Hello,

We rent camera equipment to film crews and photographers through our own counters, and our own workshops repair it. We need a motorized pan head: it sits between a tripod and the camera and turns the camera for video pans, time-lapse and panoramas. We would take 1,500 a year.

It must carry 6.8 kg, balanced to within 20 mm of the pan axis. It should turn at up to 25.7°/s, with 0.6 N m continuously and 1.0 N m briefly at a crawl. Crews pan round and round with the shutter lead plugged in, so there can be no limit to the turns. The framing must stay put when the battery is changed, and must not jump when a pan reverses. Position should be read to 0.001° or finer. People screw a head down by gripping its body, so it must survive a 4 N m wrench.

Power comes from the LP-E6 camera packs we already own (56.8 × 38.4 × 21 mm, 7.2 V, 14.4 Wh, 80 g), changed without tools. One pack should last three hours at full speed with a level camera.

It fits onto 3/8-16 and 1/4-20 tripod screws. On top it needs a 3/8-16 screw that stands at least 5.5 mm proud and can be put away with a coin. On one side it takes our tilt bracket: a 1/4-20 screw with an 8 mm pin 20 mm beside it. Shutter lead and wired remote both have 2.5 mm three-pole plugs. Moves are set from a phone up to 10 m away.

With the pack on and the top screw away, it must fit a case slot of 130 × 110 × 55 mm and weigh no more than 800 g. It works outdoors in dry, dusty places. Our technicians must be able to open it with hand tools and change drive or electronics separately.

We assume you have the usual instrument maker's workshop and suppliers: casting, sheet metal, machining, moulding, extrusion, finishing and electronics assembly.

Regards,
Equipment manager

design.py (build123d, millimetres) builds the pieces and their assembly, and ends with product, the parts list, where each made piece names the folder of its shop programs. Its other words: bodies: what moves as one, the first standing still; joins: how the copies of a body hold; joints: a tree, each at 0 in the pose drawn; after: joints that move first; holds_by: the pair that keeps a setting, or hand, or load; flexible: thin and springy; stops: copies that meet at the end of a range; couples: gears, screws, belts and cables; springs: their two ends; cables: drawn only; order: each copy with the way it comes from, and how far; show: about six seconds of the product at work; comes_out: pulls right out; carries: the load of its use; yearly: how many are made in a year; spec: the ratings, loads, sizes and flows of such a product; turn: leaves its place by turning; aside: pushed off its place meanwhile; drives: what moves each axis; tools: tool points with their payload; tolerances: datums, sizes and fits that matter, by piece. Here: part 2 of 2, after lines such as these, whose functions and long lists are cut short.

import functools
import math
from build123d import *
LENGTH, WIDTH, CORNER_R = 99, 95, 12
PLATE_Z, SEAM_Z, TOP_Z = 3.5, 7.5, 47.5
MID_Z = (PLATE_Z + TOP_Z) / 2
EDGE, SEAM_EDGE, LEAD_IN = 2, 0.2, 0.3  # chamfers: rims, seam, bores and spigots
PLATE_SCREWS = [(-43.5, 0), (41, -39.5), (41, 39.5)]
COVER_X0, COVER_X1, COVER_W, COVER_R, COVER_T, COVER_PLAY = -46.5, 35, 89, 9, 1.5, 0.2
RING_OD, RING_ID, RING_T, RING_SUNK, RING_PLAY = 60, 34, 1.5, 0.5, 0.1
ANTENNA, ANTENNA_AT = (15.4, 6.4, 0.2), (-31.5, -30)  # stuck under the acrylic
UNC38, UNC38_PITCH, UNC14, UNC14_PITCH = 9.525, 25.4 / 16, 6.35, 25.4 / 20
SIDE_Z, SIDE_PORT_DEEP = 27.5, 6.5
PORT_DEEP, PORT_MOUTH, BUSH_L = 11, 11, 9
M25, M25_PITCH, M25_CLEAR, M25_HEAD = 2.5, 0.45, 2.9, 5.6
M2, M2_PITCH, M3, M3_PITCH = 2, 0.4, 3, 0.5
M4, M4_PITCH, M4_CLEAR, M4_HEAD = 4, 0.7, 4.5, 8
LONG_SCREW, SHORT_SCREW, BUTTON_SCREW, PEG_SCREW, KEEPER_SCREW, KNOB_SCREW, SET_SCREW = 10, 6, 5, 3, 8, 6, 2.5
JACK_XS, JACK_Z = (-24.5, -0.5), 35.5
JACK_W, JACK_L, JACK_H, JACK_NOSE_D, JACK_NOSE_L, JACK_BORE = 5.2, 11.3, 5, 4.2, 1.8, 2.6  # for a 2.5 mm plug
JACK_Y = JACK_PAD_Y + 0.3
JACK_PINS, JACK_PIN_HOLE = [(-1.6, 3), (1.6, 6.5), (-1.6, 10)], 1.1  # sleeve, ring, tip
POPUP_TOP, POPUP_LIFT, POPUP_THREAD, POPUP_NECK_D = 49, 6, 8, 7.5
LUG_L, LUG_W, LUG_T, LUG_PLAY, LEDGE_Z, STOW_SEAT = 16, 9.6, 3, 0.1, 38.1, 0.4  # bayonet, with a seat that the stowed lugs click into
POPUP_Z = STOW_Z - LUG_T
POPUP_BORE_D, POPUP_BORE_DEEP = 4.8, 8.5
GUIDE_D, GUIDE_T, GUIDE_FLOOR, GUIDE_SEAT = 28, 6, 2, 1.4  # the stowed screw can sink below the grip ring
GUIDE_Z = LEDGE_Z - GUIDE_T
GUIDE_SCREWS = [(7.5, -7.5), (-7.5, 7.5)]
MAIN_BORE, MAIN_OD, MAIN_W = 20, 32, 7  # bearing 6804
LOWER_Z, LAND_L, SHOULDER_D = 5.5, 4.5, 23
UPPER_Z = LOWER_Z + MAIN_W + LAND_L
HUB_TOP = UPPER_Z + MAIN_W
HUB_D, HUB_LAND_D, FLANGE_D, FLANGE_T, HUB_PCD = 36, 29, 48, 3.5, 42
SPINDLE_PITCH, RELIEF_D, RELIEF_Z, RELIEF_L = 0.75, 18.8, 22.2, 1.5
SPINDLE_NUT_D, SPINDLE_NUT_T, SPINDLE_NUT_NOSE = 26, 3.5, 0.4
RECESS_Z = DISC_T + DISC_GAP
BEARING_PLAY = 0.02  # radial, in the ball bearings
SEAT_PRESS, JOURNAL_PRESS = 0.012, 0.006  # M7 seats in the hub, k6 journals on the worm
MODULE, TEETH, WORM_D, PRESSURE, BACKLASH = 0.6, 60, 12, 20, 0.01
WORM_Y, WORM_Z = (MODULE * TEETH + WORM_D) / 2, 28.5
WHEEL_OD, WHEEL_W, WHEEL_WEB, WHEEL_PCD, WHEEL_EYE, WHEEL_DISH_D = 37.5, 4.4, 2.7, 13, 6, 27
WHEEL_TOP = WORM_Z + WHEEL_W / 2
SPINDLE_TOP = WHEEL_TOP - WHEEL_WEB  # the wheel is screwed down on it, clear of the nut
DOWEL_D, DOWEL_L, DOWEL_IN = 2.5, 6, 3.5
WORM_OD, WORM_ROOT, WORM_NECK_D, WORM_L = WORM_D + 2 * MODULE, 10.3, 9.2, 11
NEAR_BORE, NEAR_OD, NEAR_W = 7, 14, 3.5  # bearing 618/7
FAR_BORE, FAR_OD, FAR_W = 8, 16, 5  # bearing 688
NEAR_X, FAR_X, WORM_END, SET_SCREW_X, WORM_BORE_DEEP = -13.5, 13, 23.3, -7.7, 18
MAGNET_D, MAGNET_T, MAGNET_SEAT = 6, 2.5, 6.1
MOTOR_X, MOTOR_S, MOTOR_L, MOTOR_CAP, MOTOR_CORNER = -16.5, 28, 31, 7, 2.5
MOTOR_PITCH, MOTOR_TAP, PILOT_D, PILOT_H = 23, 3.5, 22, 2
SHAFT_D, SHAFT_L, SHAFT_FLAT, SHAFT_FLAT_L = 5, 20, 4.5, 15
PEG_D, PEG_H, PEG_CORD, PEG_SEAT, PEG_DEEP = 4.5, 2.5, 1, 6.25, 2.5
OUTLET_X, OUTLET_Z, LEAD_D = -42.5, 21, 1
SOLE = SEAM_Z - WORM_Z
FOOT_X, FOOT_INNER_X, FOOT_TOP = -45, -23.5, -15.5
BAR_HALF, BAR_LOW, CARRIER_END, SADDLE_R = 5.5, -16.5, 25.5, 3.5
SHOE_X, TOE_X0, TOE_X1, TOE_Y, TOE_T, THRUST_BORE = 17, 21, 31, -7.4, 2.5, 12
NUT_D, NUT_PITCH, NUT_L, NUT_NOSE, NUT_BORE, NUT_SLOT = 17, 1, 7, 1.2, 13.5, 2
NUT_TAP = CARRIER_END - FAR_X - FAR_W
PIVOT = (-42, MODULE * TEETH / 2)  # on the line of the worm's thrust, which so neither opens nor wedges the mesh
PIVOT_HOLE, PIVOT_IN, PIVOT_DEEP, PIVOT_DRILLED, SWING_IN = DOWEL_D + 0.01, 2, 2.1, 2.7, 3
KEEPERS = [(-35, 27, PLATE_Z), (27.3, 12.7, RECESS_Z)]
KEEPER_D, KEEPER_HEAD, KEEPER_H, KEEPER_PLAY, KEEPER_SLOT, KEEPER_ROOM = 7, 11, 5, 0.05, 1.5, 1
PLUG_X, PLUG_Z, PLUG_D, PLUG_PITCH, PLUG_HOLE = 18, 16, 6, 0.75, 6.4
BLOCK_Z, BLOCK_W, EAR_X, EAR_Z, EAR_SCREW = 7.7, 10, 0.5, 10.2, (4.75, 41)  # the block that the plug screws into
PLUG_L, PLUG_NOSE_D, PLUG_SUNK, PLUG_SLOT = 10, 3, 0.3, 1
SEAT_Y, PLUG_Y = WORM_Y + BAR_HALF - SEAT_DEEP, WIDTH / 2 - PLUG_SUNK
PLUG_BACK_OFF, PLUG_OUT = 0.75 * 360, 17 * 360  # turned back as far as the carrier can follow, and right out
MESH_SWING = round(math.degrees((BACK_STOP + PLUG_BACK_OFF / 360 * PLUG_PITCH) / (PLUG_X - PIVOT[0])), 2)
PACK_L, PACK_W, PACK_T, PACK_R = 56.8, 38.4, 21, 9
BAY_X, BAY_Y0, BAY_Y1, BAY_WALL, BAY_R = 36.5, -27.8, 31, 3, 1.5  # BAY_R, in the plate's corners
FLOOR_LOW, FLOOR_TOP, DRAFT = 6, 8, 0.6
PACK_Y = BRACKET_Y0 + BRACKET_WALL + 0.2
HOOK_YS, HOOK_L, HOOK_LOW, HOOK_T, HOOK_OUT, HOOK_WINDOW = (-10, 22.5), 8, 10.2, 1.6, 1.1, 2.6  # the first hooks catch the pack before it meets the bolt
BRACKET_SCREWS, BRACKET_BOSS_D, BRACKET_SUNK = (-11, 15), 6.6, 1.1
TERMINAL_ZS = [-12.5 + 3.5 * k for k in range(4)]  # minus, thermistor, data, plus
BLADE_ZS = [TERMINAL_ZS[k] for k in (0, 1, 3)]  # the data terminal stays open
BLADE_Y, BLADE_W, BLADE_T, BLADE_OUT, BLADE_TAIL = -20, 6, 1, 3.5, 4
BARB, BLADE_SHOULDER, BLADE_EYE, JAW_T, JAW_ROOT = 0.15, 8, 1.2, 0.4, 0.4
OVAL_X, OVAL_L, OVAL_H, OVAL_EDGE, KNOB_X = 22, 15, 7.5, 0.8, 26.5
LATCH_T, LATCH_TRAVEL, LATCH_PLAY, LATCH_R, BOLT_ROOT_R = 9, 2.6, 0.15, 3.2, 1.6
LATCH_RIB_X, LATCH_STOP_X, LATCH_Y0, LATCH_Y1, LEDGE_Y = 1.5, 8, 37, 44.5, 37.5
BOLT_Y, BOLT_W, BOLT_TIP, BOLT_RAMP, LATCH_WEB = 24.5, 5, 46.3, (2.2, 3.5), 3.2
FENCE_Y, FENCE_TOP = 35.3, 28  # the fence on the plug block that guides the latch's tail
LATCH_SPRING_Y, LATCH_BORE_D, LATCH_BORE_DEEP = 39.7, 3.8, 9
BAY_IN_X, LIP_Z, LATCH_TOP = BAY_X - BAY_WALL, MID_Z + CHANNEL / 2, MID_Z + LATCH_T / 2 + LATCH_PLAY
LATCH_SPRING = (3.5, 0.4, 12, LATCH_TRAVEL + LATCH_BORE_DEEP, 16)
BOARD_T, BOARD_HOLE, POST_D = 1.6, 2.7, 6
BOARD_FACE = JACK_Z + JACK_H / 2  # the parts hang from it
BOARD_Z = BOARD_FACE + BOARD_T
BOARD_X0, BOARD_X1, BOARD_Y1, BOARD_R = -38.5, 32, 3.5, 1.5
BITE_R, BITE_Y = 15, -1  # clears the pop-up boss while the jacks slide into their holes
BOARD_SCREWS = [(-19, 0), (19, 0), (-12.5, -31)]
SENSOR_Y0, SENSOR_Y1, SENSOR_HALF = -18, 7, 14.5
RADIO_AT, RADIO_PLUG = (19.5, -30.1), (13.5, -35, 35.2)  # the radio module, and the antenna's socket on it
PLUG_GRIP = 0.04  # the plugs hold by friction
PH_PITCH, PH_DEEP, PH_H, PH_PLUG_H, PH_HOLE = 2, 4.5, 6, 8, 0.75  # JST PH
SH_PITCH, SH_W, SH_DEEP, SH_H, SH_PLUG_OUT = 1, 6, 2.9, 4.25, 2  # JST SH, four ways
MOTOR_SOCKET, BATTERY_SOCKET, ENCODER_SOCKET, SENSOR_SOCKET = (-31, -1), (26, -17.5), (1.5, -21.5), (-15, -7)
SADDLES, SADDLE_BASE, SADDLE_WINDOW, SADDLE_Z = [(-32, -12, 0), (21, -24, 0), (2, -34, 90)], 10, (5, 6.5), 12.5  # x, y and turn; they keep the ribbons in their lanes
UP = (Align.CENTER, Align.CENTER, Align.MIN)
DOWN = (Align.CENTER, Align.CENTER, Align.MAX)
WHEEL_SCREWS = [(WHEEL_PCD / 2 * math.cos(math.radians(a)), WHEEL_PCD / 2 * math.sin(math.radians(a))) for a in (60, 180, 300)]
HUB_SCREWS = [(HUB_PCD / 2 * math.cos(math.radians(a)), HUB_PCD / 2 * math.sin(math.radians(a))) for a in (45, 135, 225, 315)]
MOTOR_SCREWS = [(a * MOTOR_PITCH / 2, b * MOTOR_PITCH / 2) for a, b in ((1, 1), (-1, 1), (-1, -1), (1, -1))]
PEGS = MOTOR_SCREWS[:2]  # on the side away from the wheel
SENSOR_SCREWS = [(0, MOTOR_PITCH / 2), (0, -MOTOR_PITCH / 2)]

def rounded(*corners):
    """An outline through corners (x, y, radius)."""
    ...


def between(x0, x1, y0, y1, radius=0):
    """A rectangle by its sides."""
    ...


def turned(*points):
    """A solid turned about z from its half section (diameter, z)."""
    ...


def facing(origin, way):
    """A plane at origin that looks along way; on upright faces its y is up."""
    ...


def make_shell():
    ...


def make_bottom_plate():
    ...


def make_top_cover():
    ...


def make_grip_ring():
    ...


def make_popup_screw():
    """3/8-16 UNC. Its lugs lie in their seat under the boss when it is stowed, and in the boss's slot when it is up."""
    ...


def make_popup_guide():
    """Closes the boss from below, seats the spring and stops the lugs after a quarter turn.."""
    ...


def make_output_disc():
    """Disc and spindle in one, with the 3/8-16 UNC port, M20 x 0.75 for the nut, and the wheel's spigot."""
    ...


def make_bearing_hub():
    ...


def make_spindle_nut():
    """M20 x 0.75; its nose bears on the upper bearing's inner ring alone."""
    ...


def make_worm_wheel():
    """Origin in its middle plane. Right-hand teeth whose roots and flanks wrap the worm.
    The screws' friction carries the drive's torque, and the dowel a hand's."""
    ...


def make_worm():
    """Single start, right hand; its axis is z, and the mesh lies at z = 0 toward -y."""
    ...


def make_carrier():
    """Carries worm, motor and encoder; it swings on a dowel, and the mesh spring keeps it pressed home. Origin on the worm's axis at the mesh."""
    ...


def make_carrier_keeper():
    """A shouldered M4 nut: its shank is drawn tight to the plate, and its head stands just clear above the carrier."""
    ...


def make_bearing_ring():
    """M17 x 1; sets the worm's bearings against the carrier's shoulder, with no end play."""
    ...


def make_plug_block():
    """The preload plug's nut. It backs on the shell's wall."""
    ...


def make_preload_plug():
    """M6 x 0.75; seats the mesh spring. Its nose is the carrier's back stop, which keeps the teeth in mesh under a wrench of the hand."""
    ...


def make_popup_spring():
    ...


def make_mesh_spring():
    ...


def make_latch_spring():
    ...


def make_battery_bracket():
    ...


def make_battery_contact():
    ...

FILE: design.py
def make_battery_latch():
    """Drawn closed, about its middle plane. The pack rides over the bolt's ramp, and the bolt drops into its notch."""
    tail, face, web = LATCH_STOP_X + LATCH_TRAVEL, LATCH_Y1 - LATCH_PLAY, BAY_IN_X - LATCH_WEB
    low, high, r = BOLT_Y - BOLT_W / 2, BOLT_Y + BOLT_W / 2, LATCH_R + 0.2
    with BuildPart() as latch:
        extrude(rounded((web, low, 1), (BOLT_TIP, low, 0), (BOLT_TIP, high - BOLT_RAMP[1], 0), (BOLT_TIP - BOLT_RAMP[0], high, 0), (BAY_IN_X, high, BOLT_ROOT_R), (BAY_IN_X, face, r),
                        (tail, face, r), (tail, LATCH_Y0, 0), (web, LATCH_Y0, 2)), amount=LATCH_T / 2, both=True)
        with Locations(facing((tail, LATCH_SPRING_Y, 0), (-1, 0, 0))):
            Hole(LATCH_BORE_D / 2, LATCH_BORE_DEEP)
        with Locations(facing((KNOB_X, face, 0), (0, 1, 0))):
            Hole(M3 / 2, face - LATCH_Y0)
    return latch.part


def ph_pins(centre, ways):
    return [(centre[0] + (k - (ways - 1) / 2) * PH_PITCH, centre[1]) for k in range(ways)]


def main_board_outline():
    """As seen from the parts' side, so that its x is the head's -x."""
    with BuildSketch(mode=Mode.PRIVATE) as outline:
        add(rounded((-BOARD_X1, JACK_Y, BOARD_R), (-BOARD_X0, JACK_Y, BOARD_R), (-BOARD_X0, BOARD_Y1, BOARD_R), (-BOARD_X1, BOARD_Y1, BOARD_R)))
        with Locations((0, BITE_Y)):
            Circle(BITE_R, mode=Mode.SUBTRACT)
            Rectangle(2 * BITE_R, BITE_R, align=(Align.CENTER, Align.MIN), mode=Mode.SUBTRACT)
    return outline.sketch


def make_main_board():
    with BuildPart() as board:
        extrude(main_board_outline(), amount=BOARD_T, dir=(0, 0, 1))
        with Locations(*[(-x, y) for x, y in BOARD_SCREWS]):
            Hole(BOARD_HOLE / 2)
        with Locations(*[(-x + u, JACK_Y + v) for x in JACK_XS for u, v in JACK_PINS]):
            Hole(JACK_PIN_HOLE / 2)
        with Locations(*[(-x, y) for x, y in ph_pins(MOTOR_SOCKET, 4) + ph_pins(BATTERY_SOCKET, 3)]):
            Hole(PH_HOLE / 2)
    return board.part


def sensor_board_outline():
    """The sensor sits at the origin; x is the head's -y."""
    return between(-SENSOR_Y1, -SENSOR_Y0, -SENSOR_HALF, SENSOR_HALF, BOARD_R)


def make_encoder_board():
    with BuildPart() as board:
        extrude(sensor_board_outline(), amount=BOARD_T)
        with Locations(*SENSOR_SCREWS):
            Hole(BOARD_HOLE / 2)
    return board.part


# Bought parts


def key_socket(flats, deep):
    """The hexagon for a key, down from z = 0."""
    with BuildPart(mode=Mode.PRIVATE) as socket:
        with BuildSketch():
            RegularPolygon(flats / 2, 6, major_radius=False)
        extrude(amount=-deep)
    return socket.part


def shank(d, length):
    return [(d, 0.1 * d - length), (0.8 * d, -length), (0, -length)]


def make_countersunk_screw(length):
    """ISO 10642 M2.5."""
    with BuildPart() as screw:
        add(turned((0, 0), (M25_HEAD, 0), (M25, (M25 - M25_HEAD) / 2), *shank(M25, length)))
        add(key_socket(1.5, 1.1), mode=Mode.SUBTRACT)
    return screw.part


def make_keeper_screw():
    """DIN 7991 M4."""
    with BuildPart() as screw:
        add(turned((0, 0), (M4_HEAD, 0), (M4, (M4 - M4_HEAD) / 2), *shank(M4, KEEPER_SCREW)))
        add(key_socket(2.5, 1.8), mode=Mode.SUBTRACT)
    return screw.part


def make_motor_peg():
    """ISO 4762 M2.5."""
    with BuildPart() as screw:
        add(turned((0, PEG_H), (PEG_D - 0.4, PEG_H), (PEG_D, PEG_H - 0.25), (PEG_D, 0), (M25, 0), *shank(M25, PEG_SCREW)))
        add(Pos(0, 0, PEG_H) * key_socket(2, 1.3), mode=Mode.SUBTRACT)
    return screw.part


def make_peg_ring():
    with BuildPart() as ring:
        Torus((PEG_D + PEG_CORD) / 2, PEG_CORD / 2)
    return ring.part


def make_antenna():
    with BuildPart() as antenna:
        Box(*ANTENNA, align=DOWN)
    return antenna.part


def make_button_screw(length):
    """ISO 7380 M2.5."""
    with BuildPart() as screw:
        add(turned((0, 1.4), (2.2, 1.4), (3.5, 1.05), (4.3, 0.55), (4.7, 0.2), (4.7, 0), (M25, 0), *shank(M25, length)))
        add(Pos(0, 0, 1.4) * key_socket(1.5, 1), mode=Mode.SUBTRACT)
    return screw.part


def make_latch_knob():
    """ISO 4762 M3."""
    with BuildPart() as screw:
        add(turned((0, 3), (5, 3), (5.5, 2.7), (5.5, 0), (M3, 0), *shank(M3, KNOB_SCREW)))
        add(Pos(0, 0, 3) * key_socket(2.5, 1.6), mode=Mode.SUBTRACT)
    return screw.part


def make_set_screw():
    """ISO 4026 M2."""
    with BuildPart() as screw:
        add(turned((0, 0), (M2, 0), *shank(M2, SET_SCREW)))
        add(key_socket(0.9, 1), mode=Mode.SUBTRACT)
    return screw.part


def make_dowel():
    with BuildPart() as pin:
        Cylinder(DOWEL_D / 2, DOWEL_L, align=UP)
        chamfer(pin.edges().filter_by(GeomType.CIRCLE), 0.2)
    return pin.part


def make_magnet():
    with BuildPart() as magnet:
        Cylinder(MAGNET_D / 2, MAGNET_T, align=UP)
        chamfer(magnet.edges().filter_by(GeomType.CIRCLE), 0.15)
    return magnet.part


def raceway(d, width):
    """The balls' track in a ring of diameter d"""
    return [(d, 0.3 * width), (d - 0.15 * width, 0.45 * width), (d - 0.15 * width, 0.55 * width), (d, 0.7 * width)]


def make_inner_ring(bore, outside, width):
    c, land = LEAD_IN, bore + 0.32 * (outside - bore)
    with BuildPart() as ring:
        add(turned((bore + 2 * c, 0), (land, 0), *raceway(land, width), (land, width), (bore + 2 * c, width), (bore, width - c), (bore, c)))
    return ring.part


def make_outer_ring(bore, outside, width):
    c, lip, land = LEAD_IN, bore + 0.32 * (outside - bore) + BEARING_PLAY, outside - 0.3 * (outside - bore)
    with BuildPart() as ring:
        add(turned((lip, c), (land, c), (land, 0), (outside - 2 * c, 0), (outside, c), (outside, width - c), (outside - 2 * c, width), (land, width), (land, width - c), (lip, width - c), *reversed(raceway(lip, width))))
    return ring.part


def make_reducer_bushing():
    with BuildPart() as bush:
        add(turned((UNC14, 0.1), (PORT_MOUTH - 0.2, 0.1), (UNC38, (PORT_MOUTH - UNC38) / 2), (UNC38, BUSH_L - 0.8), (UNC38 - 1.6, BUSH_L), (UNC14, BUSH_L)))
        Box(1.5, 2 * PORT_MOUTH, 1.5, align=UP, mode=Mode.SUBTRACT)
    return bush.part


def motor_frame(top, tall):
    with BuildPart(mode=Mode.PRIVATE) as frame:
        with Locations((0, 0, top)):
            Box(MOTOR_S, MOTOR_S, tall, align=DOWN)
        chamfer(frame.edges().filter_by(Axis.Z), MOTOR_CORNER / 2)
    return frame.part


def make_motor_caps():
    with BuildPart() as caps:
        add([motor_frame(0, MOTOR_CAP), motor_frame(MOTOR_CAP - MOTOR_L, MOTOR_CAP)])
        Cylinder(PILOT_D / 2, PILOT_H, align=UP)
        with Locations((0, 0, PILOT_H)):
            CounterBoreHole(SHAFT_D / 2 + 0.1, SHAFT_D * 0.9, 0.6, PILOT_H + MOTOR_CAP - 1)
        with Locations(*MOTOR_SCREWS):
            Hole(M25 / 2, MOTOR_TAP)
        with Locations((WORM_Z - OUTLET_Z, -MOTOR_S / 2, OUTLET_X - MOTOR_X)):  # where the leads come out
            Box(5.5 * LEAD_D, 2, 2 * LEAD_D, mode=Mode.SUBTRACT)
    return caps.part


def make_motor_stator():
    with BuildPart() as stator:
        add(motor_frame(-MOTOR_CAP, MOTOR_L - 2 * MOTOR_CAP))
        chamfer(stator.edges().filter_by(Axis.Z), 0.6)
    return stator.part


def make_motor_shaft():
    with BuildPart() as shaft:
        add(turned((0, 1.2 - MOTOR_CAP), (SHAFT_D, 1.2 - MOTOR_CAP), (SHAFT_D, SHAFT_L - LEAD_IN), (SHAFT_D - 2 * LEAD_IN, SHAFT_L), (0, SHAFT_L)))
        with Locations((SHAFT_D / 2 - SHAFT_FLAT, 0, SHAFT_L)):
            Box(SHAFT_D, SHAFT_D, SHAFT_FLAT_L, align=(Align.MAX, Align.CENTER, Align.MAX), mode=Mode.SUBTRACT)
    return shaft.part


def make_battery():
    """Canon LP-E6, in the bracket's coordinates."""
    low = FLOOR_TOP + 0.1
    with BuildPart() as pack:
        extrude(Plane.YZ.offset(PACK_Y) * rounded((-PACK_W / 2, low, 0.5), (PACK_W / 2, low, 0.5), (PACK_W / 2, low + PACK_T, PACK_R), (-PACK_W / 2, low + PACK_T, PACK_R)), amount=PACK_L)
        chamfer(pack.faces().filter_by(Axis.X).edges(), 0.4)
        with Locations(*[(PACK_Y, side * PACK_W / 2, HOOK_LOW - 0.15) for side in (1, -1)]):
            Box(2 * (HOOK_YS[1] + HOOK_L / 2 + 1 - PACK_Y), 2 * HOOK_OUT + 0.2, HOOK_T + 0.4, align=UP, mode=Mode.SUBTRACT)
        with Locations(*[(PACK_Y, z, low) for z in TERMINAL_ZS]):
            Box(2 * (BLADE_Y + BLADE_W / 2 + 0.5 - PACK_Y), BLADE_T + 2 * JAW_T, BLADE_OUT + 1, align=UP, mode=Mode.SUBTRACT)
        with Locations(*[(BLADE_Y, z, low) for z in TERMINAL_ZS]):
            Box(BLADE_W, BLADE_T + 2 * JAW_T, BLADE_OUT + 1 + JAW_ROOT, align=UP, mode=Mode.SUBTRACT)
        with Locations((BOLT_Y + 0.2, 0, low)):
            Box(BOLT_W + 0.6, LATCH_T + 0.8, BOLT_TIP - BAY_X - low + 0.3, align=UP, mode=Mode.SUBTRACT)
    return pack.part


def make_battery_jaw():
    """One of the pack's sprung terminals."""
    with BuildPart() as jaw:
        Box(BLADE_W, BLADE_T + 2 * JAW_T, BLADE_OUT + 0.5, align=DOWN)
        Box(BLADE_W, BLADE_T + 2 * JAW_T, JAW_ROOT, align=UP)
        with Locations((0, 0, -JAW_T)):
            Box(BLADE_W, BLADE_T - 0.04, BLADE_OUT + 1, align=DOWN, mode=Mode.SUBTRACT)
    return jaw.part


def make_jack():
    with BuildPart() as jack:
        Box(JACK_W, JACK_L, JACK_H, align=(Align.CENTER, Align.MIN, Align.MIN))
        with Locations(facing((0, -JACK_NOSE_L, JACK_H / 2), (0, -1, 0))):
            add(turned((0, 0), (JACK_NOSE_D - 0.6, 0), (JACK_NOSE_D, -0.3), (JACK_NOSE_D, -JACK_NOSE_L), (0, -JACK_NOSE_L)))
            CounterSinkHole(JACK_BORE / 2, JACK_BORE / 2 + 0.25, JACK_L + 0.5, 90)
        with Locations(*JACK_PINS):
            Box(0.3, 0.8, BOARD_T + 1, align=DOWN)
    return jack.part


def make_ph_socket(ways):
    long = (ways + 0.95) * PH_PITCH
    with BuildPart() as socket:
        with Locations((0, -0.55)):
            Box(long, PH_DEEP, PH_H, align=UP)
        with Locations((0, -0.55, 1.2)):
            Box(long - 1, PH_DEEP - 1, PH_H, align=UP, mode=Mode.SUBTRACT)
            Box(PH_PITCH, PH_DEEP, PH_H, align=(Align.CENTER, Align.MIN, Align.MIN), mode=Mode.SUBTRACT)  # keyway
        with Locations(*ph_pins((0, 0), ways)):
            Box(0.5, 0.5, BOARD_T + 1.5, align=DOWN)
    return socket.part


def make_ph_plug(ways):
    long = (ways + 0.95) * PH_PITCH
    with BuildPart() as plug:
        with Locations((0, -0.55, 1.2)):
            Box(long - 1 + PLUG_GRIP, PH_DEEP - 1, PH_PLUG_H - 1.2, align=UP)
            Box(PH_PITCH - 0.2, PH_DEEP / 2, PH_PLUG_H - 1.2, align=(Align.CENTER, Align.MIN, Align.MIN))  # key
        with Locations((0, -0.55, PH_H + 0.2)):
            Box(long, PH_DEEP, PH_PLUG_H - PH_H - 0.2, align=UP)
    return plug.part


def make_sh_socket():
    """Its mouth looks along +z; the side-entry one is the same housing lying down."""
    with BuildPart() as socket:
        Box(SH_W, SH_DEEP, SH_H, align=UP)
        with Locations((0, 0.15, 1.2)):
            Box(SH_W - 1, SH_DEEP - 1, SH_H, align=UP, mode=Mode.SUBTRACT)
    return socket.part


def make_sh_plug():
    with BuildPart() as plug:
        with Locations((0, 0.15, 1.2)):
            Box(SH_W - 1 + PLUG_GRIP, SH_DEEP - 1, SH_H + SH_PLUG_OUT - 1.2, align=UP)
        with Locations((0, 0.15, SH_H + 0.2)):
            Box(SH_W + 1, SH_DEEP - 0.5, SH_PLUG_OUT - 0.2, align=UP)
    return plug.part


def make_saddle():
    """The leads are pushed in through the slit in its top."""
    wide, tall = SADDLE_WINDOW
    with BuildPart() as saddle:
        Box(SADDLE_BASE, SADDLE_BASE, 1, align=UP)
        with BuildSketch(Plane.XZ):
            with Locations((0, SADDLE_Z - SEAM_Z)):
                RectangleRounded(wide + 2, tall + 2.5, 1.5)
                RectangleRounded(wide, tall, 0.8, mode=Mode.SUBTRACT)
                Rectangle(0.6, tall, align=(Align.CENTER, Align.MIN), mode=Mode.SUBTRACT)
        extrude(amount=1.25, both=True)
    return saddle.part


def on_worm_axis(x):
    return Location((x, WORM_Y, WORM_Z), (0, 90, 0))


def from_below(x, y, z):
    return Location((x, y, z), (180, 0, 0))


def on_board(x, y):
    return Location((x, y, BOARD_FACE), (0, 180, 0))


BAY = facing((BAY_X, 0, MID_Z), (1, 0, 0)).location
SENSOR = facing((CARRIER_END + BOARD_T, WORM_Y, WORM_Z), (-1, 0, 0)).location
SENSOR_PLUG = facing((CARRIER_END - SH_DEEP / 2, WORM_Y + SENSOR_SOCKET[0] + SH_H / 2, WORM_Z + SENSOR_SOCKET[1]), (0, -1, 0)).location * Rot(0, 0, 90)

if __name__ == "__main__":
    main_inner, main_outer = make_inner_ring(MAIN_BORE, MAIN_OD, MAIN_W), make_outer_ring(MAIN_BORE, MAIN_OD, MAIN_W)
    keeper, keeper_screw, peg, peg_ring = make_carrier_keeper(), make_keeper_screw(), make_motor_peg(), make_peg_ring()
    long_screw, short_screw = make_countersunk_screw(LONG_SCREW), make_countersunk_screw(SHORT_SCREW)
    button_screw, dowel, saddle = make_button_screw(BUTTON_SCREW), make_dowel(), make_saddle()
    contact, jaw, jack, sh_socket, sh_plug = make_battery_contact(), make_battery_jaw(), make_jack(), make_sh_socket(), make_sh_plug()
    assembly = Compound(children=[
        Location() * make_output_disc(),  # Output disc-1
        Location() * make_reducer_bushing(),  # Reducer bushing-1
        *[Pos(0, 0, z) * main_inner for z in (LOWER_Z, UPPER_Z)],  # Main bearing inner ring
        *[Pos(0, 0, z) * main_outer for z in (LOWER_Z, UPPER_Z)],  # Main bearing outer ring
        Pos(0, 0, HUB_TOP) * make_spindle_nut(),  # Spindle nut-1
        Pos(0, 0, WORM_Z) * make_worm_wheel(),  # Worm wheel-1
        Pos(WHEEL_PCD / 2, 0, SPINDLE_TOP - DOWEL_IN) * dowel,  # Wheel dowel-1
        *[Pos(x, y, WHEEL_TOP) * long_screw for x, y in WHEEL_SCREWS],  # Wheel screw
        Location() * make_bottom_plate(),  # Bottom plate-1
        Location() * make_bearing_hub(),  # Bearing hub-1
        *[from_below(x, y, RECESS_Z) * short_screw for x, y in HUB_SCREWS],  # Hub screw
        *[Location((x, y, SEAM_Z), (0, 0, turn)) * saddle for x, y, turn in SADDLES],  # Wire saddle
        Pos(0, WORM_Y, WORM_Z) * make_carrier(),  # Worm carrier-1
        Pos(*PIVOT, SEAM_Z - PIVOT_IN) * dowel,  # Pivot dowel-1
        *[Pos(x, y, SEAM_Z) * keeper for x, y, z in KEEPERS],  # Carrier keeper
        *[from_below(*seat) * keeper_screw for seat in KEEPERS],  # Keeper screw
        on_worm_axis(0) * make_worm(),  # Worm-1
        on_worm_axis(NEAR_X) * make_inner_ring(NEAR_BORE, NEAR_OD, NEAR_W),  # Near bearing inner ring-1
        on_worm_axis(NEAR_X) * make_outer_ring(NEAR_BORE, NEAR_OD, NEAR_W),  # Near bearing outer ring-1
        on_worm_axis(FAR_X) * make_inner_ring(FAR_BORE, FAR_OD, FAR_W),  # Worm bearing inner ring-1
        on_worm_axis(FAR_X) * make_outer_ring(FAR_BORE, FAR_OD, FAR_W),  # Worm bearing outer ring-1
        on_worm_axis(FAR_X + FAR_W) * make_bearing_ring(),  # Bearing lock ring-1
        on_worm_axis(WORM_END - MAGNET_T) * make_magnet(),  # Encoder magnet-1
        Pos(SET_SCREW_X, WORM_Y, WORM_Z + SHAFT_FLAT - SHAFT_D / 2 + SET_SCREW) * make_set_screw(),  # Worm set screw-1
        on_worm_axis(MOTOR_X) * make_motor_caps(),  # Stepper motor caps-1
        on_worm_axis(MOTOR_X) * make_motor_stator(),  # Stepper motor stator-1
        on_worm_axis(MOTOR_X) * make_motor_shaft(),  # Stepper motor shaft-1
        *[on_worm_axis(MOTOR_X) * Pos(u, v) * peg for u, v in PEGS],  # Motor screw
        *[on_worm_axis(MOTOR_X) * Pos(u, v, 0.6 * PEG_H) * peg_ring for u, v in PEGS],  # Motor O-ring
        SENSOR * make_encoder_board(),  # Encoder board-1
        *[SENSOR * from_below(u, v, 0) * button_screw for u, v in SENSOR_SCREWS],  # Encoder screw
        SENSOR_PLUG * sh_socket,  # Sensor socket-1
        Location() * make_shell(),  # Shell-1
        *[from_below(x, y, PLATE_Z) * long_screw for x, y in PLATE_SCREWS],  # Plate screw
        Pos(0, 0, TOP_Z - COVER_T) * make_top_cover(),  # Top cover-1
        Location((*ANTENNA_AT, TOP_Z - COVER_T), (0, 0, -45)) * make_antenna(),  # Antenna-1
        Pos(0, 0, TOP_Z - RING_SUNK) * make_grip_ring(),  # Grip ring-1
        Pos(0, 0, POPUP_Z) * make_popup_screw(),  # Pop-up screw-1
        Pos(0, 0, GUIDE_Z + GUIDE_SEAT) * make_popup_spring(),  # Pop-up spring-1
        Pos(0, 0, GUIDE_Z) * make_popup_guide(),  # Pop-up guide-1
        *[from_below(x, y, GUIDE_Z) * long_screw for x, y in GUIDE_SCREWS],  # Guide screw
        Location() * make_plug_block(),  # Plug block-1
        from_below(*EAR_SCREW, BLOCK_Z) * short_screw,  # Block screw-1
        facing((PLUG_X, SEAT_Y, PLUG_Z), (0, 1, 0)).location * make_mesh_spring(),  # Mesh spring-1
        facing((PLUG_X, PLUG_Y, PLUG_Z), (0, 1, 0)).location * make_preload_plug(),  # Preload plug-1
        BAY * make_battery_bracket(),  # Battery bracket-1
        *[BAY * Pos(y, 0, FLOOR_TOP - BRACKET_SUNK) * long_screw for y in BRACKET_SCREWS],  # Bracket screw
        *[BAY * Location((BLADE_Y, z + BLADE_T / 2, FLOOR_LOW), (90, 0, 0)) * contact for z in BLADE_ZS],  # Battery contact
        Pos(0, 0, MID_Z) * make_battery_latch(),  # Battery latch-1

        facing((LATCH_STOP_X, LATCH_SPRING_Y, MID_Z), (1, 0, 0)).location * make_latch_spring(),  # Latch spring-1
        facing((KNOB_X, LATCH_Y1 - LATCH_PLAY, MID_Z), (0, 1, 0)).location * make_latch_knob(),  # Latch knob-1
        BAY * make_battery(),  # Battery-1
        *[BAY * Pos(BLADE_Y, z, FLOOR_TOP + BLADE_OUT + 1.1) * jaw for z in TERMINAL_ZS],  # Battery terminal
        Location((0, 0, BOARD_Z), (0, 180, 0)) * make_main_board(),  # Main board-1
        *[from_below(x, y, BOARD_FACE) * button_screw for x, y in BOARD_SCREWS],  # Board screw
        *[on_board(x, JACK_Y) * jack for x in JACK_XS],  # Jack
        on_board(*MOTOR_SOCKET) * make_ph_socket(4),  # Motor socket-1
        on_board(*MOTOR_SOCKET) * make_ph_plug(4),  # Motor plug-1
        on_board(*BATTERY_SOCKET) * make_ph_socket(3),  # Battery socket-1
        on_board(*BATTERY_SOCKET) * make_ph_plug(3),  # Battery plug-1
        on_board(*ENCODER_SOCKET) * sh_socket,  # Encoder socket-1
        *[place * sh_plug for place in (on_board(*ENCODER_SOCKET), SENSOR_PLUG)],  # Encoder plug
    ])


def copies(name, count):
    return [f"{name}-{k + 1}" for k in range(count)]


def thread(male, d, pitch, start, end):
    return {"male": male, "d": d, "pitch": pitch, "from": list(start), "to": list(end)}


def holes(spots, z0, z1):
    return [thread(False, M25, M25_PITCH, (x, y, z0), (x, y, z1)) for x, y in spots]


def put_all(name, count, way, travel):
    return {"put": copies(name, count), "from": way, "travel": travel}


def ribbon(run, offset):
    """One core of a ribbon, from its middle line: rows of place, heading and the way across."""
    return [["head", [p + offset * a for p, a in zip(place, across)], way] for place, way, across in run]


def motor_lead(k):
    """Out of the motor and through its saddle. The ribbon bends only flatwise: it folds in its lane, 10 from wheel and seam, and opens as the shell is lifted."""
    offset = (1.5 - k) * 1.1 * LEAD_D
    x, y = ph_pins(MOTOR_SOCKET, 4)[3 - k]
    lane, gate, _ = SADDLES[0]
    run = [((-38, 6.8, OUTLET_Z), RIGHT, ABOVE), ((-33, 2, 19), AHEAD, (0.7, 0, 0.7)), ((lane, gate + 2, SADDLE_Z), AHEAD, RIGHT), ((lane, -28, 11), AHEAD, RIGHT),
           ((lane, -35, 17.5), ABOVE, RIGHT), ((lane, -28, 24), BEHIND, RIGHT)]
    return {"d": LEAD_D, "finish": ("red", "blue", "green", "black")[k] + " plastic",
            "through": [["carrier", [OUTLET_X, WORM_Y - MOTOR_S / 2 + 1, OUTLET_Z + offset], AHEAD], *ribbon(run, offset), ["head", [x, y - 6, 24], BEHIND], ["head", [x, y, BOARD_FACE - PH_PLUG_H], ABOVE]]}


def battery_lead(k):
    """From a contact's eye, through the bay's wall and up into its plug."""
    z = MID_Z + BLADE_ZS[k]
    x, y = ph_pins(BATTERY_SOCKET, 3)[k]
    return {"d": 1.2, "finish": ("black", "yellow", "red")[k] + " plastic",
            "through": [["head", [BAY_X + FLOOR_LOW - BLADE_TAIL, BLADE_Y, z], [-1, 0, 0]], ["head", [BAY_IN_X, BLADE_Y, z], [-1, 0, 0]], ["head", [x, y, BOARD_FACE - PH_PLUG_H], [0, 0, 1]]]}


def encoder_lead(k):
    """From the main board, round a like fold in the lane along the front, and through two saddles to the encoder board; pin 1 to pin 1: ground, +3V3, SDA, SCL."""
    offset = (k - 1.5) * SH_PITCH
    end = (SENSOR_PLUG * Pos(0, 0, SH_H + SH_PLUG_OUT)).position
    x, y = ENCODER_SOCKET
    (side_lane, side_gate, _), (gate, lane, _) = SADDLES[1:]
    run = [((x, y, BOARD_FACE - SH_H - SH_PLUG_OUT), BELOW, LEFT), ((x, y - 5, 26), AHEAD, LEFT), ((-6, lane, 25), LEFT, BEHIND), ((-12, lane, 24), LEFT, BEHIND), ((-18.5, lane, 17.5), BELOW, BEHIND),
           ((-12, lane, 11), RIGHT, BEHIND), ((gate + 2, lane, SADDLE_Z), RIGHT, BEHIND), ((13, lane, SADDLE_Z), RIGHT, (0, 0.7, 0.7)), ((side_lane, side_gate - 2, SADDLE_Z), BEHIND, ABOVE),
           ((side_lane, side_gate + 2, SADDLE_Z), BEHIND, ABOVE), ((end.X, -2, end.Z), BEHIND, ABOVE)]
    return {"d": 0.8, "finish": ("black", "red", "blue", "yellow")[k] + " plastic", "through": [*ribbon(run, offset), ["carrier", [end.X, end.Y, end.Z + offset], BEHIND]]}


def antenna_lead():
    """Down through the window, round the board's edge and under the jacks to the radio module."""
    x, y, z = RADIO_PLUG
    run = [((*ANTENNA_AT, TOP_Z - COVER_T - ANTENNA[2]), [-1, -1, -0.5]), ((BOARD_X0 - 3, -36, BOARD_Z - 1), BELOW), ((BOARD_X0 + 4, y - 3, 31), RIGHT), ((x - 10, y - 3, 31), RIGHT), (RADIO_PLUG, [1, 0.3, 1])]
    return {"d": 0.8, "finish": "grey plastic", "through": [["head", list(place), way] for place, way in run]}


ALUMINIUM, STAINLESS, BLACK = "aluminium 6061-T6", "stainless steel 303", "#2a2a2c anodised aluminium"
MOTOR = "high-torque hybrid stepper motor NEMA 11, 28 x 31, D shaft 5, 1.8 deg, 1 A, 2.7 ohm, 0.09 N m"
NEAR_BEARING = "ball bearing 618/7, 7 x 14 x 3.5"
PACK = "Li-ion battery pack LP-E6, 7.2 V 2.0 Ah 14.4 Wh, with protection and thermistor"
COUNTERSUNK, BUTTON = f"ISO10642 M2.5x{LONG_SCREW}", f"ISO7380 M2.5x{BUTTON_SCREW}"
GENERAL = "ISO 2768-mK"
ABOVE, BELOW, RIGHT, LEFT, BEHIND, AHEAD = [0, 0, 1], [0, 0, -1], [1, 0, 0], [-1, 0, 0], [0, 1, 0], [0, -1, 0]

product = {
    "name": "Motorized camera pan head",
    "yearly": 1500,
    "pieces": {
        "Shell": {"folder": "shell", "material": ALUMINIUM, "finish": BLACK,
                  "threads": [thread(False, UNC14, UNC14_PITCH, (-LENGTH / 2, 0, SIDE_Z), (SIDE_PORT_DEEP - LENGTH / 2, 0, SIDE_Z))]},
        "Bottom plate": {"folder": "bottom_plate", "material": ALUMINIUM, "finish": BLACK},
        "Top cover": {"folder": "top_cover", "material": "acrylic", "finish": "#0a0a0a gloss plastic"},
        "Grip ring": {"folder": "grip_ring", "material": "rubber NBR", "finish": "dark grey rubber"},
        "Pop-up screw": {"folder": "popup_screw", "material": STAINLESS, "finish": "stainless steel",
                         "threads": [thread(True, UNC38, UNC38_PITCH, (0, 0, POPUP_TOP - POPUP_Z), (0, 0, POPUP_TOP - POPUP_Z - POPUP_THREAD))]},
        "Pop-up guide": {"folder": "popup_guide", "material": ALUMINIUM, "finish": BLACK},
        "Pop-up spring": {"folder": "popup_spring", "material": "stainless steel 304", "finish": "stainless steel"},
        "Output disc": {"folder": "output_disc", "material": ALUMINIUM, "finish": BLACK,
                        "threads": [thread(False, UNC38, UNC38_PITCH, (0, 0, 0), (0, 0, PORT_DEEP)), thread(True, MAIN_BORE, SPINDLE_PITCH, (0, 0, SPINDLE_TOP), (0, 0, RELIEF_Z + RELIEF_L))]},
        "Bearing hub": {"folder": "bearing_hub", "material": ALUMINIUM, "finish": "aluminium"},
        "Spindle nut": {"folder": "spindle_nut", "material": "brass C360", "finish": "brass", "threads": [thread(False, MAIN_BORE, SPINDLE_PITCH, (0, 0, 0), (0, 0, SPINDLE_NUT_T))]},
        "Worm wheel": {"folder": "worm_wheel", "material": "phosphor bronze", "finish": "bronze"},
        "Worm": {"folder": "worm", "material": STAINLESS, "finish": "stainless steel"},
        "Worm carrier": {"folder": "carrier", "material": ALUMINIUM, "finish": "aluminium",
                         "threads": [thread(False, NUT_D, NUT_PITCH, (CARRIER_END, 0, 0), (CARRIER_END - NUT_TAP, 0, 0))]},
        "Carrier keeper": {"folder": "carrier_keeper", "material": "brass C360", "finish": "brass", "threads": [thread(False, M4, M4_PITCH, (0, 0, 0), (0, 0, KEEPER_H))]},
        "Bearing lock ring": {"folder": "bearing_ring", "material": "brass C360", "finish": "brass", "threads": [thread(True, NUT_D, NUT_PITCH, (0, 0, NUT_NOSE), (0, 0, NUT_L))]},
        "Plug block": {"folder": "plug_block", "material": ALUMINIUM, "finish": "aluminium",
                       "threads": [thread(False, PLUG_D, PLUG_PITCH, (PLUG_X, LATCH_Y1, PLUG_Z), (PLUG_X, FENCE_Y, PLUG_Z))]},
        "Preload plug": {"folder": "preload_plug", "material": STAINLESS, "finish": "blackened steel", "threads": [thread(True, PLUG_D, PLUG_PITCH, (0, 0, 0), (0, 0, -PLUG_L))]},
        "Mesh spring": {"folder": "mesh_spring", "material": "stainless steel 304", "finish": "stainless steel"},
        "Battery bracket": {"folder": "battery_bracket", "material": "PC-ABS", "finish": "#2a2a2c plastic"},
        "Battery contact": {"folder": "battery_contact", "material": "phosphor bronze", "finish": "gold"},
        "Battery latch": {"folder": "battery_latch", "material": "acetal (POM)", "finish": "black plastic"},
        "Latch spring": {"folder": "latch_spring", "material": "stainless steel 304", "finish": "stainless steel"},
        "Main board": {"folder": "main_board", "material": "FR4", "finish": "green"},
        "Encoder board": {"folder": "encoder_board", "material": "FR4", "finish": "green"},
        "Stepper motor caps": {"bought": MOTOR, "material": "die-cast aluminium", "finish": "aluminium", "grams": 19, "threads": holes(MOTOR_SCREWS, 0, -MOTOR_TAP)},
        "Stepper motor stator": {"bought": MOTOR, "material": "laminated steel", "finish": "black paint", "grams": 77},
        "Stepper motor shaft": {"bought": MOTOR, "material": STAINLESS, "finish": "ground steel", "grams": 4},
        "Main bearing inner ring": {"bought": "BEARING 6804", "grams": 6},
        "Main bearing outer ring": {"bought": "BEARING 6804", "grams": 12},
        "Near bearing inner ring": {"bought": NEAR_BEARING, "material": "steel", "finish": "ground steel", "grams": 0.7},
        "Near bearing outer ring": {"bought": NEAR_BEARING, "material": "steel", "finish": "ground steel", "grams": 1.4},
        "Worm bearing inner ring": {"bought": "BEARING 688", "grams": 1.2},
        "Worm bearing outer ring": {"bought": "BEARING 688", "grams": 2.5},
        "Encoder magnet": {"bought": "MAGNET 6x2.5"},  # magnetised across its diameter
        "Reducer bushing": {"bought": "tripod reducer bushing 3/8-16 to 1/4-20, slotted", "material": STAINLESS, "finish": "stainless steel", "grams": 2,
                            "threads": [thread(True, UNC38, UNC38_PITCH, (0, 0, 1), (0, 0, BUSH_L)), thread(False, UNC14, UNC14_PITCH, (0, 0, 0.1), (0, 0, BUSH_L))]},
        "Battery": {"bought": PACK, "material": "PC", "finish": "#38383a plastic", "grams": 79},
        "Battery terminal": {"bought": PACK, "material": "phosphor bronze", "finish": "gold", "grams": 0.2, "flexible": True},
        "Antenna": {"bought": "flexible antenna 2.4 GHz, 15.4 x 6.4, self-adhesive, with 100 mm coaxial lead and U.FL plug", "material": "PET", "finish": "black plastic", "grams": 0.04},
        "Jack": {"bought": "jack socket 2.5 mm, three poles, for boards", "material": "PA6-GF30", "finish": "black plastic", "grams": 0.5},
        "Motor socket": {"bought": "JST PH socket B4B-PH-K, 4 ways, 2 A", "material": "PA6", "finish": "white plastic", "grams": 0.2},
        "Motor plug": {"bought": "JST PH plug PHR-4, keyed, 4 ways, 2 A", "material": "PA6", "finish": "white plastic", "grams": 0.2},
        "Battery socket": {"bought": "JST PH socket B3B-PH-K, 3 ways, 2 A", "material": "PA6", "finish": "white plastic", "grams": 0.15},
        "Battery plug": {"bought": "JST PH plug PHR-3, keyed, 3 ways, 2 A", "material": "PA6", "finish": "white plastic", "grams": 0.15},
        "Encoder socket": {"bought": "JST SH socket BM04B-SRSS-TB, 4 ways", "material": "PA6", "finish": "white plastic", "grams": 0.1},
        "Sensor socket": {"bought": "JST SH socket SM04B-SRSS-TB, 4 ways", "material": "PA6", "finish": "white plastic", "grams": 0.1},
        "Encoder plug": {"bought": "JST SH plug SHR-04V-S-B, keyed, 4 ways", "material": "PA6", "finish": "white plastic", "grams": 0.05},
        "Wire saddle": {"bought": "self-adhesive wire saddle, 10 x 10", "material": "PA6", "finish": "white plastic", "grams": 0.2},
        "Wheel dowel": {"bought": f"ISO2338 {DOWEL_D}x{DOWEL_L}"},
        "Wheel screw": {"bought": COUNTERSUNK},
        "Pivot dowel": {"bought": f"ISO2338 {DOWEL_D}x{DOWEL_L}"},
        "Keeper screw": {"bought": f"countersunk socket screw DIN 7991 M4x{KEEPER_SCREW}, 10.9", "material": "steel", "finish": "blackened steel", "grams": 0.9,
                         "threads": [thread(True, M4, M4_PITCH, (0, 0, (M4 - M4_HEAD) / 2), (0, 0, -KEEPER_SCREW))]},
        "Plate screw": {"bought": COUNTERSUNK},
        "Guide screw": {"bought": COUNTERSUNK},
        "Bracket screw": {"bought": COUNTERSUNK},
        "Hub screw": {"bought": f"ISO10642 M2.5x{SHORT_SCREW}"},
        "Block screw": {"bought": f"ISO10642 M2.5x{SHORT_SCREW}"},
        "Motor screw": {"bought": f"ISO4762 M2.5x{PEG_SCREW}"},
        "Motor O-ring": {"bought": f"ORING {PEG_D}x{PEG_CORD}"},
        "Encoder screw": {"bought": BUTTON},
        "Board screw": {"bought": BUTTON},
        "Worm set screw": {"bought": f"ISO4026 M2x{SET_SCREW}"},
        "Latch knob": {"bought": f"ISO4762 M3x{KNOB_SCREW}", "finish": "stainless steel"},
    },
    "bodies": {
        "base": ["Output disc-1", "Reducer bushing-1", *copies("Main bearing inner ring", 2), "Spindle nut-1", "Worm wheel-1", "Wheel dowel-1", *copies("Wheel screw", 3)],
        "head": ["Shell-1", "Bottom plate-1", "Bearing hub-1", *copies("Main bearing outer ring", 2), *copies("Hub screw", 4), *copies("Plate screw", 3), *copies("Wire saddle", 3), "Top cover-1", "Grip ring-1",
                 "Antenna-1", *copies("Carrier keeper", 2), *copies("Keeper screw", 2),
                 "Pop-up guide-1", "Pop-up spring-1", *copies("Guide screw", 2), "Plug block-1", "Block screw-1", "Mesh spring-1", "Battery bracket-1", *copies("Bracket screw", 2), *copies("Battery contact", 3),
                 "Latch spring-1", "Main board-1", *copies("Board screw", 3), *copies("Jack", 2), "Motor socket-1", "Motor plug-1", "Battery socket-1", "Battery plug-1", "Encoder socket-1", "Encoder plug-1"],
        "carrier": ["Worm carrier-1", "Pivot dowel-1", "Near bearing outer ring-1", "Worm bearing outer ring-1", "Bearing lock ring-1", "Stepper motor caps-1", "Stepper motor stator-1",
                    *copies("Motor screw", 2), *copies("Motor O-ring", 2), "Encoder board-1", *copies("Encoder screw", 2), "Sensor socket-1", "Encoder plug-2"],
        "worm": ["Worm-1", "Near bearing inner ring-1", "Worm bearing inner ring-1", "Encoder magnet-1", "Worm set screw-1", "Stepper motor shaft-1"],
        "plug": ["Preload plug-1"],
        "top screw": ["Pop-up screw-1"],
        "latch": ["Battery latch-1", "Latch knob-1"],
        "battery": ["Battery-1", *copies("Battery terminal", 4)],
    },
    "joins": [
        ["Top cover-1", "Shell-1", "glue"], ["Grip ring-1", "Shell-1", "glue"], ["Encoder magnet-1", "Worm-1", "glue"], ["Wheel dowel-1", "Output disc-1", "press"],
        ["Pivot dowel-1", "Worm carrier-1", "press"], ["Antenna-1", "Top cover-1", "glue"],
        *[[ring, other, "press"] for ring, screw in zip(copies("Motor O-ring", 2), copies("Motor screw", 2)) for other in (screw, "Worm carrier-1")],
        # medium thread lock, which a tool undoes; the preload plug, the set screw and the wheel's, hub's, keepers' and motor's screws get it too
        ["Bearing lock ring-1", "Worm carrier-1", "glue"], ["Spindle nut-1", "Output disc-1", "glue"],
        *[[saddle, "Bottom plate-1", "glue"] for saddle in copies("Wire saddle", 3)],
        *[[ring, "Bearing hub-1", "press"] for ring in copies("Main bearing outer ring", 2)],
        *[[ring, "Worm-1", "press"] for ring in ("Near bearing inner ring-1", "Worm bearing inner ring-1")],
        *[[blade, "Battery bracket-1", "press"] for blade in copies("Battery contact", 3)],
        *[[part, "Main board-1", "solder"] for part in (*copies("Jack", 2), "Motor socket-1", "Battery socket-1", "Encoder socket-1")], ["Sensor socket-1", "Encoder board-1", "solder"],
        # the plugs hold by their friction ramps and pull out by hand
        ["Motor plug-1", "Motor socket-1", "press"], ["Battery plug-1", "Battery socket-1", "press"], ["Encoder plug-1", "Encoder socket-1", "press"], ["Encoder plug-2", "Sensor socket-1", "press"],
    ],
    "joints": [
        {"name": "pan", "type": "hinge", "on": "base", "moves": "head", "at": [0, 0, LOWER_Z + MAIN_W], "axis": ABOVE},
        # The plug is set from outside, and comes right out before the shell is lifted.
        {"name": "preload", "type": "screw", "on": "head", "moves": "plug", "at": [PLUG_X, PLUG_Y, PLUG_Z], "axis": BEHIND, "pitch": PLUG_PITCH, "range": [0, PLUG_OUT],
         "comes_out": True, "holds_by": ["Preload plug-1", "Plug block-1"]},
        # The spring's 8.7 N is 12.4 N at the mesh: both flanks bear up to the rated 0.6 N m, and the carrier follows run-out, wear and the payload's tilt.
        # Beyond that it backs 0.13 onto the plug's nose, and comes home again. What is left of play, in pivot and keepers, is under 0.1 degrees.
        {"name": "mesh", "type": "hinge", "on": "head", "moves": "carrier", "at": [*PIVOT, SEAM_Z - PIVOT_IN / 2], "axis": ABOVE, "range": [0, MESH_SWING], "after": {"preload": PLUG_BACK_OFF}},
        {"name": "worm", "type": "hinge", "on": "carrier", "moves": "worm", "at": [0, WORM_Y, WORM_Z], "axis": RIGHT},
        # stowed, the spring holds the lugs in their seat; pressed down and given a quarter turn, the screw is meant to spring up
        {"name": "popup", "type": "turn-slide", "on": "head", "moves": "top screw", "at": [0, 0, LEDGE_Z], "axis": ABOVE, "range": {"turn": [-90, 0], "slide": [-STOW_SEAT, POPUP_LIFT]},
         "after": {"popup.slide": -STOW_SEAT, "popup.turn": -90}, "holds_by": ["Pop-up screw-1", "Shell-1"]},
        {"name": "latch", "type": "slide", "on": "head", "moves": "latch", "at": [BAY_X, BOLT_Y, MID_Z], "axis": LEFT, "range": [0, LATCH_TRAVEL]},
        {"name": "battery", "type": "slide", "on": "head", "moves": "battery", "at": [BAY_X + HOOK_LOW, 0, MID_Z], "axis": BEHIND, "range": [0, PACK_L], "comes_out": True,
         "after": {"latch": LATCH_TRAVEL}, "holds_by": ["Battery latch-1", "Battery-1"]},
    ],
    "stops": [
        {"joint": "mesh", "at": 0, "between": ["Worm-1", "Worm wheel-1"]}, {"joint": "mesh", "at": MESH_SWING, "between": ["Worm carrier-1", "Preload plug-1"]},
        {"joint": "popup.slide", "at": POPUP_LIFT, "between": ["Pop-up screw-1", "Shell-1"]},
        {"joint": "latch", "at": 0, "between": ["Battery latch-1", "Shell-1"]}, {"joint": "latch", "at": LATCH_TRAVEL, "between": ["Battery latch-1", "Shell-1"]},
        {"joint": "battery", "at": 0, "between": ["Battery-1", "Battery bracket-1"]},
    ],
    "couples": [{"follows": "worm", "drive": "pan", "ratio": -TEETH, "between": ["Worm-1", "Worm wheel-1"]}],
    "springs": [
        {"copy": "Pop-up spring-1", "from": ["head", [0, 0, GUIDE_Z + GUIDE_SEAT]], "to": ["top screw", [0, 0, POPUP_Z + POPUP_BORE_DEEP]]},
        {"copy": "Mesh spring-1", "from": ["carrier", [PLUG_X, SEAT_Y, PLUG_Z]], "to": ["plug", [PLUG_X, PLUG_Y - PLUG_L, PLUG_Z]]},
        {"copy": "Latch spring-1", "from": ["head", [LATCH_STOP_X, LATCH_SPRING_Y, MID_Z]], "to": ["latch", [LATCH_STOP_X + LATCH_SPRING[3], LATCH_SPRING_Y, MID_Z]]},
    ],
    # At a friction of 0.12, with the spring's drag and the bearings', 0.6 N m asks 0.039 of the motor's 0.09 N m, and 1.0 N m, at a crawl, 0.062.
    "drives": [{"joint": "pan", "by": ["Stepper motor stator-1", "Stepper motor shaft-1"], "rated": 0.6, "peak": 1.0, "speed": 25.7}],
    "tools": [{"on": "Grip ring-1", "at": [0, 0, TOP_Z + RING_T - RING_SUNK], "payload_kg": 6.8}],
    # Rails: VM, 6.2 to 8.4 V and 1.3 A at most, from the pack through J3, a 2 A fuse and a reverse-polarity MOSFET; +3V3, 0.35 A at most, from the step-down converter U3.
    # Motor: 0.65 A a phase, and 1 A under load, from the driver U2 through J4 and a ribbon of four cores. Encoder: +3V3 and I2C from the radio module U1 through J5 and a like ribbon.
    # The antenna's coaxial lead plugs onto U1.
    # The jacks are soldered to the main board: focus and shutter through optocouplers, and the remote line. The battery's leads are soldered into the contacts' eyes.
    # The pack's thermistor reaches U1 by the yellow lead. There is no brake, fan, switch or stop button: the worm holds, and taking out the pack cuts the drive.
    "cables": [*[motor_lead(k) for k in range(4)], *[battery_lead(k) for k in range(3)], *[encoder_lead(k) for k in range(4)], antenna_lead()],
    "order": [
        {"put": ["Bottom plate-1"]},
        {"put": ["Bearing hub-1"], "from": ABOVE, "travel": 10},
        put_all("Hub screw", 4, BELOW, 12),
        {"put": ["Carrier keeper-2"], "from": ABOVE, "travel": 8},
        {"put": ["Keeper screw-2"], "from": BELOW, "travel": 12},
        {"put": ["Main bearing outer ring-1", "Main bearing inner ring-1"], "from": BELOW, "travel": 14},
        {"put": ["Main bearing outer ring-2", "Main bearing inner ring-2"], "from": ABOVE, "travel": 16},
        {"put": ["Output disc-1"], "from": BELOW, "travel": 34},
        {"put": ["Spindle nut-1"], "from": ABOVE, "travel": 12},
        {"put": ["Wheel dowel-1"], "from": ABOVE, "travel": 8},
        {"put": ["Worm wheel-1"], "from": ABOVE, "travel": 12},
        put_all("Wheel screw", 3, ABOVE, 14),
        put_all("Wire saddle", 3, ABOVE, 8),
        {"group": "drive", "steps": [
            {"put": ["Worm carrier-1"]},
            {"put": ["Pivot dowel-1"], "from": ABOVE, "travel": 10},
            {"group": "worm shaft", "steps": [
                {"put": ["Worm-1"]},
                {"put": ["Near bearing inner ring-1", "Near bearing outer ring-1"], "from": LEFT, "travel": 8},
                {"put": ["Worm bearing inner ring-1", "Worm bearing outer ring-1"], "from": RIGHT, "travel": 14},
                {"put": ["Encoder magnet-1"], "from": RIGHT, "travel": 6}]},
            {"put": ["@worm shaft"], "from": RIGHT, "travel": 48},
            {"put": ["Bearing lock ring-1"], "from": RIGHT, "travel": 16},
            {"group": "encoder", "steps": [{"put": ["Encoder board-1"]}, {"put": ["Sensor socket-1"], "from": LEFT, "travel": 6}]},
            {"put": ["@encoder"], "from": RIGHT, "travel": 12},
            put_all("Encoder screw", 2, RIGHT, 12),
            {"put": ["Encoder plug-2"], "from": AHEAD, "travel": 10}]},
        {"put": ["@drive"], "turn": {"at": [*PIVOT, SEAM_Z], "axis": ABOVE, "angle": SWING_IN}, "path": [[0, 0, 40]]},  # lowered onto its pivot, and swung in under the second keeper
        {"put": ["Carrier keeper-1"], "from": ABOVE, "travel": 10},
        {"put": ["Keeper screw-1"], "from": BELOW, "travel": 12},
        {"group": "motor", "steps": [
            {"put": ["Stepper motor caps-1", "Stepper motor stator-1", "Stepper motor shaft-1"]},
            put_all("Motor screw", 2, RIGHT, 24),
            put_all("Motor O-ring", 2, RIGHT, 22)]},
        {"put": ["@motor"], "from": LEFT, "travel": 54},
        {"put": ["Worm set screw-1"], "from": ABOVE, "travel": 16},
        {"group": "housing", "steps": [
            {"put": ["Shell-1"]},
            {"put": ["Top cover-1"], "from": ABOVE, "travel": 6},
            {"put": ["Antenna-1"], "from": BELOW, "travel": 42},
            {"put": ["Pop-up screw-1"], "from": BELOW, "travel": 45},
            {"put": ["Pop-up spring-1"], "from": BELOW, "travel": 40},
            {"put": ["Pop-up guide-1"], "from": BELOW, "travel": 35},
            put_all("Guide screw", 2, BELOW, 40),
            {"group": "latch", "steps": [{"put": ["Battery latch-1"]}, {"put": ["Latch spring-1"], "from": LEFT, "travel": 12}]},
            {"put": ["@latch"], "from": BELOW, "travel": 26},
            {"put": ["Latch knob-1"], "from": BEHIND, "travel": 12},
            {"put": ["Plug block-1"], "from": BELOW, "travel": 24},
            {"put": ["Block screw-1"], "from": BELOW, "travel": 10},
            {"group": "bracket", "steps": [{"put": ["Battery bracket-1"]}, put_all("Battery contact", 3, LEFT, 14)]},
            {"put": ["@bracket"], "from": RIGHT, "travel": 16},
            put_all("Bracket screw", 2, RIGHT, 18),
            {"group": "board", "steps": [{"put": ["Main board-1"]}, {"put": [*copies("Jack", 2), "Motor socket-1", "Battery socket-1", "Encoder socket-1"], "from": BELOW, "travel": 8}]},
            {"put": ["@board"], "path": [[0, JACK_NOSE_L, 0], [0, 0, -36]]},
            put_all("Board screw", 3, BELOW, 38),
            {"put": ["Battery plug-1", "Motor plug-1", "Encoder plug-1"], "from": BELOW, "travel": 32}]},  # with the shell held above the plate, the ribbons unfolded
        {"put": ["@housing"], "from": ABOVE, "travel": 45},
        put_all("Plate screw", 3, BELOW, 14),
        {"put": ["Mesh spring-1"], "from": BEHIND, "travel": 24},
        {"put": ["Preload plug-1"], "from": BEHIND, "travel": 24},
        {"put": ["Grip ring-1"], "from": ABOVE, "travel": 6},
        {"put": ["Reducer bushing-1"], "from": BELOW, "travel": 12},
        {"put": ["Battery-1", *copies("Battery terminal", 4)], "from": BEHIND, "travel": 76, "aside": {"Battery latch-1": [-LATCH_TRAVEL, 0, 0], "Latch knob-1": [-LATCH_TRAVEL, 0, 0]}},
    ],
    "show": [
        {"move": {"popup.slide": -STOW_SEAT}, "seconds": 0.2}, {"move": {"popup.turn": -90}, "seconds": 0.5}, {"move": {"popup.slide": POPUP_LIFT}, "seconds": 0.3},
        {"move": {"pan": 120}, "seconds": 1.8}, {"move": {"pan": -240}, "seconds": 3.6},
    ],
    "carries": [{"on": ["Grip ring-1"], "newtons": 67}],
    "tolerances": {  # the bearings' seats, the wheel's spigot and the keepers' play
        "Worm": {"general": GENERAL, "datums": [[WORM_NECK_D / 2 - 0.3, 0, NEAR_X + NEAR_W]],
                 "features": [{"at": [(bore + JOURNAL_PRESS) / 2, 0, z], "size": "js6", "ra": 0.8} for bore, z in ((NEAR_BORE, NEAR_X + NEAR_W / 2), (FAR_BORE, FAR_X + FAR_W / 2))]},
        "Worm carrier": {"general": GENERAL, "datums": [[FOOT_INNER_X - 2, 0, SOLE]],
                         "features": [*[{"at": [x, 0, 0], "d": d, "size": "H7", "ra": 0.8} for d, x in ((NEAR_OD, NEAR_X + NEAR_W / 2), (FAR_OD, FAR_X + FAR_W / 2))],
                                      *[{"at": [x, y - WORM_Y + KEEPER_HEAD / 2 - 0.7, SOLE + TOE_T], "place": 0.015} for x, y, z in KEEPERS]]},
        "Carrier keeper": {"general": GENERAL, "datums": [[M4 / 2 + 0.6, 0, 0]], "features": [{"at": [KEEPER_D / 2 + 1, 0, TOE_T + KEEPER_PLAY], "place": 0.01}]},
        "Worm wheel": {"general": GENERAL, "datums": [[0, WHEEL_PCD / 2 + 2, SPINDLE_TOP - WORM_Z]], "features": [{"at": [0, 0, 1], "d": WHEEL_EYE, "size": "H7"}]},
        "Bearing hub": {"general": GENERAL, "datums": [[FLANGE_D / 2 - 1, 0, SEAM_Z]],
                        "features": [{"at": [0, 0, z + MAIN_W / 2], "d": MAIN_OD - SEAT_PRESS, "size": "JS7", "ra": 0.8} for z in (LOWER_Z, UPPER_Z)]},
        "Output disc": {"general": GENERAL, "datums": [[SHOULDER_D / 2 - 0.5, 0, LOWER_Z]],
                        "features": [{"at": [MAIN_BORE / 2, 0, UPPER_Z], "size": "h6", "ra": 0.8}, {"at": [WHEEL_EYE / 2, 0, SPINDLE_TOP + 1], "size": "h6"}]},
    },
    "spec": {
        "size": [None, WIDTH, TOP_Z],
        "grams": 660,
        "loads": [{"joint": "pan", "newton_metres": 4}],  # a hand that screws the head onto a tripod
        "volts": 7.2, "watts": 4.8, "run_hours": 3,
        "mates": [["Pop-up screw-1", "3/8-16"], ["Output disc-1", "3/8-16"], ["Reducer bushing-1", "1/4-20"], ["Shell-1", "1/4-20"]],
    },
}
